**Product**
A 1.8 mL snap-cap microcentrifuge tube for laboratory samples, used once.

**Who needs it and why**
Bench staff fill, shut, mix, spin, freeze and reopen hundreds of small samples a day. They work one-handed and must recover the last drop.

**Use targets**
- Hold 1.8 mL, the volume our customers' protocols call for, clear of the shut cap.
- Admit pipette tips up to 8 mm across. Solids must collect where a tip can reach them.
- Cap stays attached, stays open by itself and folds back at least 150° from shut.
- Shut with at most 50 N. Open with one thumb at 10 to 30 N.
- No leak when shaken or inverted.
- Spin full at 25,000 × g in a 45° fixed-angle rotor.
- At most 50 mm tall when shut, to fit under lids and in boxes.
- At most 1.5 g empty.

**Must fit**
- Racks, blocks and rotors for 1.5 mL tubes: holes 11.0 to 11.6 mm across, tapered over the bottom 18 mm where they have a bottom.
- Hole pitch 13.5 mm one way and 17 mm the other.
- The 1.5 mL tubes now in these holes are 39 to 40.6 mm long.
- Full-speed rotors have pockets cut to the finished tube's outside.

**Environment**
- Autoclave at 121 °C for 15 minutes, cap open.
- Storage at -80 °C.
- Wiping with 70% ethanol or dilute bleach.

**Volume and making**
- 20 million a year.
- The maker is a plastics moulder with multi-cavity tools.
- There is no assembly line, and no hand work on single tubes beyond inspection and packing.

**Design reasoning**

**What the spin asks**

At 25,000 × g, a 1.2 g tube with 1.8 g of sample weighs 0.003 kg × 9.81 × 25,000 = 740 N.

The liquid also presses outwards. At the top of the cone, with the tube at 45° and up to 18 mm of liquid above along the pull, the pressure is 1,000 × 9.81 × 25,000 × 0.018 = 4.4 MPa. In a bore of 4.39 mm radius with a 0.8 mm wall, that is 4.4 × 4.39 / 0.8 = 24 MPa of hoop stress, close to the yield of a soft plastic. The wall can't carry full speed alone. It has to lie against the rotor's pocket, so the outside must be plain and smooth.

**Getting 1.8 mL down an 11 mm hole**

The smallest hole sets the barrel at 10.8 mm, leaving 0.1 mm a side. With the width fixed, volume has to come from length. The 18 mm cone and its round floor hold about 0.48 mL. The rest fills 21 mm of barrel, so 1.8 mL stands about 5.1 mm below the rim. The plug reaches 4.6 mm down, which gives a 44 mm tube, 45.5 mm shut.

A 1.2 mm wall would stiffen the barrel, but it would add about 0.3 g, which uses up the mass limit, and take about a third of a millilitre out of the bore. I keep 0.8 mm.

The cone tapers at about 10° a side and runs smoothly into a floor of 1.7 mm radius, where the solids collect. The floor is 1.2 mm thick on the axis, because liquid pressure is highest there.

**A rim between two limits**

The rim must bridge an 11.6 mm hole and clear a neighbour at 13.5 mm. At 13.3 mm across it does both, with a flat seat out to 6.45 mm radius. It is 1.5 mm thick. The strap's lower face is flush with the seat, so it doesn't tip the tube in a rack.

**One piece, and one material for it**

A screw cap would seal well, but it is a second moulding that must be fitted, and it takes two hands. A loose press-in cap gets lost. A cap on a moulded strap needs no assembly, so the vessel, hinge and seal share one material.

Polycarbonate is stronger, but a thin hinge of it cracks under repeated bending. Polyethylene hinges well but softens near 121 °C. Medical polypropylene hinges, survives the autoclave, and resists ethanol and dilute bleach. Its weakness is cold: it turns brittle well above -80 °C.

**A seal that also latches**

A solid taper plug hardly yields, so small errors in size would make it leak or jam. I use a hollow plug with a 0.6 mm wall and put a rounded lip, 9.3 mm across, near its free end, where the wall gives most.

The lip passes a bead 9.04 mm across and rests in a band of 9.2 mm. The squeeze over the bead is 0.26 mm on the diameter, or 0.26 / 9.3 = 2.8% strain shared between plug and barrel. A catch of 0.3 mm a side would ask for 6.5%, more than twice as much, and the thumb's force would rise with it.

Once seated, the lip has at least 0.1 mm of squeeze at the drawn sizes, and the moulding tolerances must be set so that they don't use it up. It bears on the bead's sloping flank, which draws the plate down onto the rim. The plug's neck, 8.9 mm across, stands clear of the bead.

The cap swings in on an arc, so the plug arrives tilted. A rounded lead-in 0.6 mm wide and 1.2 mm deep catches it, and a gentle throat then squeezes the lip gradually over 2.7 mm.

**Opening with one thumb**

The plate runs 10 mm from the plug's axis to the tab's end, 3.35 mm beyond the rim. Its underside is relieved by up to about 0.5 mm for a thumbnail. The fold line is 11.5 mm behind the plug's axis, so the thumb has about 21 / 11.5 = 1.8 times leverage. Inside the plug the plate is cored to 0.8 mm, the same as the barrel wall.

**The hinge, moulded half way**

The strap has two arms, 3 mm wide and 0.6 mm thick, with a web between them 4.5 mm wide and 0.35 mm thick. The web is about 4.4 mm long and is moulded in a quarter bend, so the open cap stands square to the mouth.

Shutting adds another quarter turn. The strain is 0.175 mm × 1.57 / 4.4 mm = 6%. A web as thick as the arms would see nearly 11%. Moulding the cap flat beside the mouth would make shutting a half turn, at about 12%. Flat moulding is the real alternative, since it needs no slides and allows a denser tool. I choose the upright cap for its lower strain. The price is four slides per cavity.

A lug 0.7 mm high on the strap's root drops behind the rim when the cap shuts, 0.25 mm clear of it.

**What the mould asks**

At 20 million a year this is one injection shot in a multi-cavity mould. With 32 cavities and a 12 s cycle, the year's output takes about 87 days of running.

- The outside of the tube comes from an unsplit cavity, so no seam runs down the barrel. The barrel has 0.5° of draft.
- A cooled core forms the bore. The bead stands only 0.08 mm proud of the band, so it strips off the core while warm.
- The slides form the cap. The lip is shaped in one unbroken ring past its sealing line, which keeps flash off the seal.
- The gate is at the point of the cone, away from seal and hinge. Melt crosses the strap once, on its way to the cap.

**From mould to bag**

There are no bought parts and nothing is joined. Resin and colour are blended, and the tube is moulded and ejected with its cap open. The hinge is flexed once by machine while warm, to align the polymer. Tubes are then inspected and bagged open. Samples from each cavity are tested for cap force, leaks and spin strength.

**Check against the brief**

The model that follows doesn't have the shorter head asked for below, and the tube can't be released without it.

- Capacity: met. 1.83 mL fits below the seated plug.
- Pipette access: met. The mouth is 9.04 mm at its narrowest, the barrel's bore is still 8.8 mm where the cone begins, and the floor is round.
- Cap attached and open by itself: met as moulded, at 90°. How far the hinge springs back after a long time shut is to be tested.
- Fold back 150°: met. It passes 180° in the hand. Over a flat rack top the plate's heel touches at about 165°.
- Shutting force: to be tested. I estimate 22 to 39 N, plus up to 4 N for trapped air.
- Opening force: to be tested. I estimate 15 to 25 N at the tab.
- Leaks: to be tested.
- Spin at 25,000 × g: to be tested, in a fitted pocket only. Hung by its rim at 45° at that speed, the 2.6 g below the rim puts 450 N on 24 mm² of neck, or 19 MPa, and the neck would creep. Loose holes are for lower speeds. The gate mark sits where pressure is highest, so spin tests must watch the tip. They must watch the seal too, because at 45° a full sample climbs the outer wall as far as the plug.
- Height and mass: met, at 45.5 mm and 1.2 g.
- Holes of 11.0 to 11.6 mm: met on diameter, missed on depth in closed holes cut to the length of a 1.5 mL tube. This tube is 3.4 to 5 mm longer, so there its rim stands off the edge. Is that acceptable to the buyer? Cut to 40.6 mm, the tube would hold only 1.83 − 3.4 × 0.063 = 1.6 mL.
- Pitch: met at 13.5 mm, by 0.2 mm with the tubes centred; in loose holes neighbouring rims can touch. Missed at 17 mm. The shut head is about 21.5 mm long, so in a full rack every other hole along that row stays empty. Tab and strap together must reach less than 17 − 13.3 = 3.7 mm past the rim, where they now take 8.2 mm. Hinge strain, plug tilt, fold-back over a rack top and thumb grip must then be worked out again.
- Autoclave: the material stands it with the cap open, as polypropylene melts near 160 °C. Whether lip and band keep their fit afterwards is to be tested.
- Wiping: met by the material.
- Storage at -80 °C: to be tested. The cap must be left alone until the tube thaws. A full sample swells by about 9% to 1.96 mL of ice, which rises into the hollow plug, so the tests must show that the cap stays down.
- 20 million a year with no assembly: met on assembly. The output is to be tested, since it rests on the cavity count and cycle. If the slides limit output, the strap should be laid flat, but only once the hinge is proved at about 12% strain.

One weakness lies outside the targets. The cap has no vent, so a shut tube heated near boiling needs a clip. Unclipped, the cap can fly open and throw hot sample, so the bag must warn against heating a shut tube without one.

design.py (build123d, millimetres) builds the pieces and their assembly, and ends with product, the parts list, where each made piece names the folder of its shop programs. Its other words: bodies: what moves as one, the first standing still; holds_by: the pair that keeps a setting, or hand, or load; stops: copies that meet at the end of a range; order: each copy with the way it comes from, and how far; show: about six seconds of the product at work; stands: false if it is held, hung or bolted down; tube: a soft hose that may be pinched shut; limbs: a latch, tab or flap that bends as part of its piece; yearly: how many are made in a year; spec: the ratings, loads, sizes and flows of such a product.

FILE: design.py
"""Snap-cap microcentrifuge tube, 1.8 mL: tube, hinge strap and plug cap in one moulding of polypropylene."""

from math import radians, tan

from build123d import *


# Body: barrel and cone mate with the standard "tube 1.5" hole of a rotor, rack or block; the 1.8 mL size stands 3.4 taller.
# The rim is a little over that standard's 13 x 1.2, and clears its pitch of 13.5; the hinge is turned away from neighbours.
LENGTH = 44.0
BARREL_D, DRAFT = 10.8, 0.5
CONE_L = 18.0
TIP_D, TIP_L, TIP_R = 4.8, 1.8, 1.0
POINT_D = 1.4
RIM_D, RIM_T = 13.3, 1.5
EDGE_R = 0.5
SEAT_R = 0.2  # both corners under the rim, which leaves it a wide flat seat on the edge of the hole
WALL, FLOOR_T = 0.8, 1.2  # 1.8 mL stands 5 below the rim, clear of the seated plug
WELL_R, WELL_ARC = 1.7, 80  # the round floor where the pellet collects

# Plug: its sealing lip is at the free end, where the wall gives most
PLUG_D, PLUG_L = 8.9, 4.6
PLUG_WALL, PLUG_ROOT_R = 0.6, 0.2
LIP_D, LIP_DEPTH, LIP_RAMP = 9.3, 4.3, 0.4
NOSE_LAND = 0.4  # between the rounded lead-in and the flared bore

# Mouth: a rounded lead-in, the bead that the lip snaps past, and the sealing band in which it stays tight
LEAD_IN, LEAD_IN_L = 0.6, 1.2  # wide and long enough to catch the tilted plug and steer it to the middle
SNAP_SQUEEZE, SEAL_SQUEEZE = 0.26, 0.1  # on the diameter, over the bead and in the band
BEAD_DEPTH, BEAD_FLANK = 3.9, 0.4  # the seated lip bears on the flank, which draws the plate onto the rim
BAND_DEPTH, BAND_STEP = 6.5, 0.2

# Cap plate: as wide and as thick as the rim; heel, thumb tab and lug are measured from the plug's axis
HEEL_REACH, TAB_REACH, TAB_RELIEF_R = 7.0, 10.0, 12.0
LUG_REACH, LUG_T, LUG_H = 7.7, 0.8, 0.7  # drops behind the rim as the cap shuts

# Strap: two stiff arms and the living hinge between them
ARM_W, ARM_T, ARM_BLEND = 3.0, 0.6, 1.0
HINGE_W, HINGE_R = 4.5, 3.0
HINGE_T = 0.35
ROOT_T = 0.8  # the block where the strap meets the plate: as wide as the hinge, flush with the plate's underside
FOLD_X, FOLD_DROP = 11.5, 0.7  # the line that the cap swings about, from the tube's axis and below the rim

TAPER = tan(radians(DRAFT))
BEAD_D, BAND_D = LIP_D - SNAP_SQUEEZE, LIP_D - SEAL_SQUEEZE
NECK_Z, BEAD_Z, BAND_Z, FOLD_Z = LENGTH - RIM_T, LENGTH - BEAD_DEPTH, LENGTH - BAND_DEPTH, LENGTH - FOLD_DROP
SHOULDER_D = BARREL_D - 2 * TAPER * (NECK_Z - CONE_L)
# The open cap stands square to the mouth; a quarter turn about the fold lays it on the rim, on the tube's axis
CAP_X, CAP_Z = FOLD_X + FOLD_DROP, FOLD_Z + FOLD_X
BACK_X = CAP_X + ROOT_T
BEND_X, BEND_Z = BACK_X - HINGE_R, NECK_Z + HINGE_R
LUG_Z = CAP_Z - LUG_REACH
GAP_X = (RIM_D / 2 + CAP_X - PLUG_L) / 2  # between the rim and the nose of the open plug


def make_tube():
    underside = Plane(origin=(CAP_X, 0, CAP_Z), x_dir=(0, 0, 1), z_dir=(-1, 0, 0))
    cap_section = Plane(origin=underside.origin, x_dir=(0, 0, 1), z_dir=(0, -1, 0))
    plug_axis = Axis(underside.origin, underside.z_dir)
    rim_end = Plane(origin=(BEND_X, 0, NECK_Z), x_dir=(0, -1, 0), z_dir=(-1, 0, 0))
    cap_end = Plane(origin=(BACK_X, 0, BEND_Z), x_dir=(0, 1, 0), z_dir=(0, 0, 1))
    root_end = cap_end.offset(LUG_Z - BEND_Z)
    on_back = (Align.CENTER, Align.MIN)

    with BuildPart() as tube:
        # Oval cap plate with rounded edges, relieved under the tab for a thumb nail
        with BuildSketch(underside):
            with Locations(((TAB_REACH - HEEL_REACH) / 2, 0)):
                SlotOverall(HEEL_REACH + TAB_REACH, RIM_D)
        extrude(amount=-RIM_T)
        with BuildSketch(cap_section):
            with BuildLine():
                relief = CenterArc((RIM_D / 2, -TAB_RELIEF_R), TAB_RELIEF_R, start_angle=90, arc_size=-30)
                Polyline(relief @ 1, relief @ 1 + (0, 2 * RIM_T), relief @ 0)
            make_face()
        extrude(amount=RIM_D, both=True, mode=Mode.SUBTRACT)
        sides = tube.faces().filter_by(lambda face: abs(face.normal_at().X) < 0.1)
        fillet(sides.edges() - tube.edges().filter_by(Axis.X), EDGE_R)

        # Plug: a filleted neck that clears the bead, and the rounded sealing lip
        neck, flare = PLUG_D / 2, LIP_DEPTH - LIP_RAMP
        with BuildSketch(cap_section):
            with BuildLine():
                root = TangentArc((neck, PLUG_ROOT_R), (neck + PLUG_ROOT_R, 0), tangent=(0, -1))
                back = TangentArc((LIP_D / 2, LIP_DEPTH), (neck, flare), tangent=(0, -1))
                nose = TangentArc(back @ 0, (neck, PLUG_L), tangent=(0, 1))
                Line(back @ 1, root @ 0)
                Polyline(root @ 1, (0, 0), (0, PLUG_L), nose @ 1)
            make_face()
        revolve(axis=plug_axis)

        # Its bore flares with the lip, and cores the plate down to the tube's wall
        bore, floor = neck - PLUG_WALL, WALL - RIM_T
        with BuildSketch(cap_section) as hollow:
            Polygon((0, floor), (bore - TAPER * (flare - floor), floor), (bore, flare), (neck - NOSE_LAND, PLUG_L),
                    (0, PLUG_L), align=None)
            fillet(hollow.vertices().sort_by_distance((bore, floor))[0], EDGE_R)
        revolve(axis=plug_axis, mode=Mode.SUBTRACT)

        # Tip, cone, barrel and rim
        with BuildSketch(Plane.XZ) as outside:
            Polygon((0, 0), (POINT_D / 2, 0), (TIP_D / 2, TIP_L), (SHOULDER_D / 2, CONE_L), (BARREL_D / 2, NECK_Z),
                    (RIM_D / 2, NECK_Z), (RIM_D / 2, LENGTH), (0, LENGTH), align=None)
            fillet(outside.vertices().group_by(Axis.Y)[-2], SEAT_R)
            fillet(outside.vertices().sort_by_distance((RIM_D / 2, LENGTH))[0], EDGE_R)
            fillet(outside.vertices().filter_by_position(Axis.X, POINT_D / 2, TIP_D / 2), TIP_R)
        revolve(axis=Axis.Z)

        # Well, bore, sealing band, snap bead and lead-in
        shoulder = SHOULDER_D / 2 - WALL
        with BuildSketch(Plane.XZ):
            with BuildLine():
                well = CenterArc((0, FLOOR_T + WELL_R), WELL_R, start_angle=-90, arc_size=WELL_ARC)
                flank = TangentArc((BEAD_D / 2, BEAD_Z), (BAND_D / 2, BEAD_Z - BEAD_FLANK), tangent=(0, -1))
                throat = TangentArc(flank @ 0, (LIP_D / 2, LENGTH - LEAD_IN_L), tangent=(0, 1))
                lead_in = TangentArc(throat @ 1, (LIP_D / 2 + LEAD_IN, LENGTH), tangent=throat % 1)
                Polyline(well @ 1, (shoulder, CONE_L), (shoulder + TAPER * (BAND_Z - CONE_L), BAND_Z - BAND_STEP),
                         (BAND_D / 2, BAND_Z), flank @ 1)
                Polyline(lead_in @ 1, (0, LENGTH), well @ 0)
            make_face()
        revolve(axis=Axis.Z, mode=Mode.SUBTRACT)

        # Living hinge, blended at each end into the section of the arms
        with BuildSketch(rim_end):
            Rectangle(HINGE_W, HINGE_T, align=on_back)
        revolve(axis=Axis((BEND_X, 0, BEND_Z), (0, -1, 0)), revolution_arc=90)
        for end in (rim_end, cap_end):
            with BuildSketch(end):
                Rectangle(HINGE_W, HINGE_T, align=on_back)
            with BuildSketch(end.offset(ARM_BLEND)):
                Rectangle(ARM_W, ARM_T, align=on_back)
            loft()

        # Arms to the rim and to the root, the root into the plate, and the lug across it
        for end, reach in ((rim_end, BEND_X - BARREL_D / 2), (cap_end, LUG_Z - BEND_Z)):
            with BuildSketch(end.offset(ARM_BLEND)):
                Rectangle(ARM_W, ARM_T, align=on_back)
            extrude(amount=reach - ARM_BLEND)
        with BuildSketch(root_end):
            Rectangle(HINGE_W, ROOT_T, align=on_back)
        extrude(amount=LUG_REACH - HEEL_REACH + RIM_T)
        with BuildSketch(root_end):
            Rectangle(HINGE_W, ROOT_T + LUG_H, align=on_back)
        extrude(amount=LUG_T)
    return tube.part


if __name__ == "__main__":
    assembly = Compound(children=[
        Location((0, 0, 0)) * make_tube(),  # Tube-1
    ])

# The cap's swing from where it rests: seated, touching the mouth, held flat for filling, folded back onto the barrel
SHUT, MEETS, FLAT, FOLDED = 90, 73, -90, -191
PLATE_MIDDLE = [CAP_X + RIM_T, 0, CAP_Z]
UNDER_TAB = [CAP_X + EDGE_R, 0, CAP_Z + TAB_REACH - EDGE_R]
BARREL_GRIP = [0, -BARREL_D / 2, NECK_Z - 4]
RIM_GRIP = [0, -RIM_D / 2, NECK_Z + RIM_T / 2]

product = {
    "name": "Snap-cap microcentrifuge tube, 1.8 mL",
    "yearly": 20_000_000,
    "pieces": {"Tube": {"folder": "tube", "material": "PP medical", "finish": "#8478e0 clear"}},
    "bodies": {"tube": ["Tube-1"]},
    "limbs": [{"name": "cap", "of": "Tube-1", "box": [[GAP_X, -RIM_D, FOLD_Z], [CAP_X + 2 * RIM_T, RIM_D, CAP_Z + TAB_REACH + 1]],
               "at": [FOLD_X, 0, FOLD_Z], "axis": [0, -1, 0], "range": [FOLDED, SHUT], "holds_by": ["cap", "Tube-1"]}],
    "stops": [{"joint": "cap", "at": end, "between": ["cap", "Tube-1"]} for end in (FOLDED, SHUT)],
    "order": [{"put": ["Tube-1"]}],
    "stands": False,
    "show": [{"move": {"cap": FLAT}, "seconds": 1.2}, {"move": {"cap": MEETS}, "seconds": 1.6}, {"move": {"cap": SHUT}, "seconds": 0.6},
             {"move": {"cap": SHUT}, "seconds": 1.4}, {"move": {"cap": 0}, "seconds": 1.2}],
    "spec": {
        "mates": [["Tube-1", "tube 1.5"]],
        "wetted": ["Tube-1"], "meets": ["water", "ethanol", "bleach", "autoclave"],
        "range_c": [-80, 121],  # autoclaved open, heated shut only under a clip, and thawed before the cap is worked
        "rcf": 25000,  # in a fixed-angle rotor whose hole is shaped to the tube and carries barrel and cone
        "grams": 1.2,
        "acts": [
            {"act": "lift", "mate": "bench", "grip": "Tube-1", "at": BARREL_GRIP, "curve": [[0, 0.01], [50, 0.01]], "source": "worked"},
            {"act": "swing cap back", "joint": "cap", "from": 0, "to": FLAT, "grip": "cap", "at": UNDER_TAB, "hold": "Tube-1",
             "by": ["cap"], "curve": [[0, 0], [FLAT / 2, 0.2], [FLAT, 0.3]], "source": "worked"},
            {"act": "snap cap close", "joint": "cap", "from": 0, "to": SHUT, "grip": "cap", "at": PLATE_MIDDLE, "hold": "Tube-1",
             "by": [["cap", "Tube-1"]], "curve": [[0, 0], [MEETS, 0.4], [78, 25], [86, 33], [SHUT, 0]], "source": "worked"},
            {"act": "tube into hole", "mate": "tube 1.5 hole", "grip": "Tube-1", "at": RIM_GRIP,
             "curve": [[NECK_Z, -0.01], [0, -0.01]], "source": "worked"},
            {"act": "tube from hole", "mate": "tube 1.5 hole", "grip": "Tube-1", "at": RIM_GRIP,
             "curve": [[0, 0.01], [NECK_Z, 0.01]], "source": "worked"},
            {"act": "snap cap open", "joint": "cap", "from": SHUT, "to": 0, "grip": "cap", "at": UNDER_TAB, "hold": "Tube-1",
             "by": [["cap", "Tube-1"]], "curve": [[SHUT, 18], [89, 21], [86, 14], [80, 12], [MEETS, -0.2], [0, 0]], "source": "worked"},
        ],
    },
}
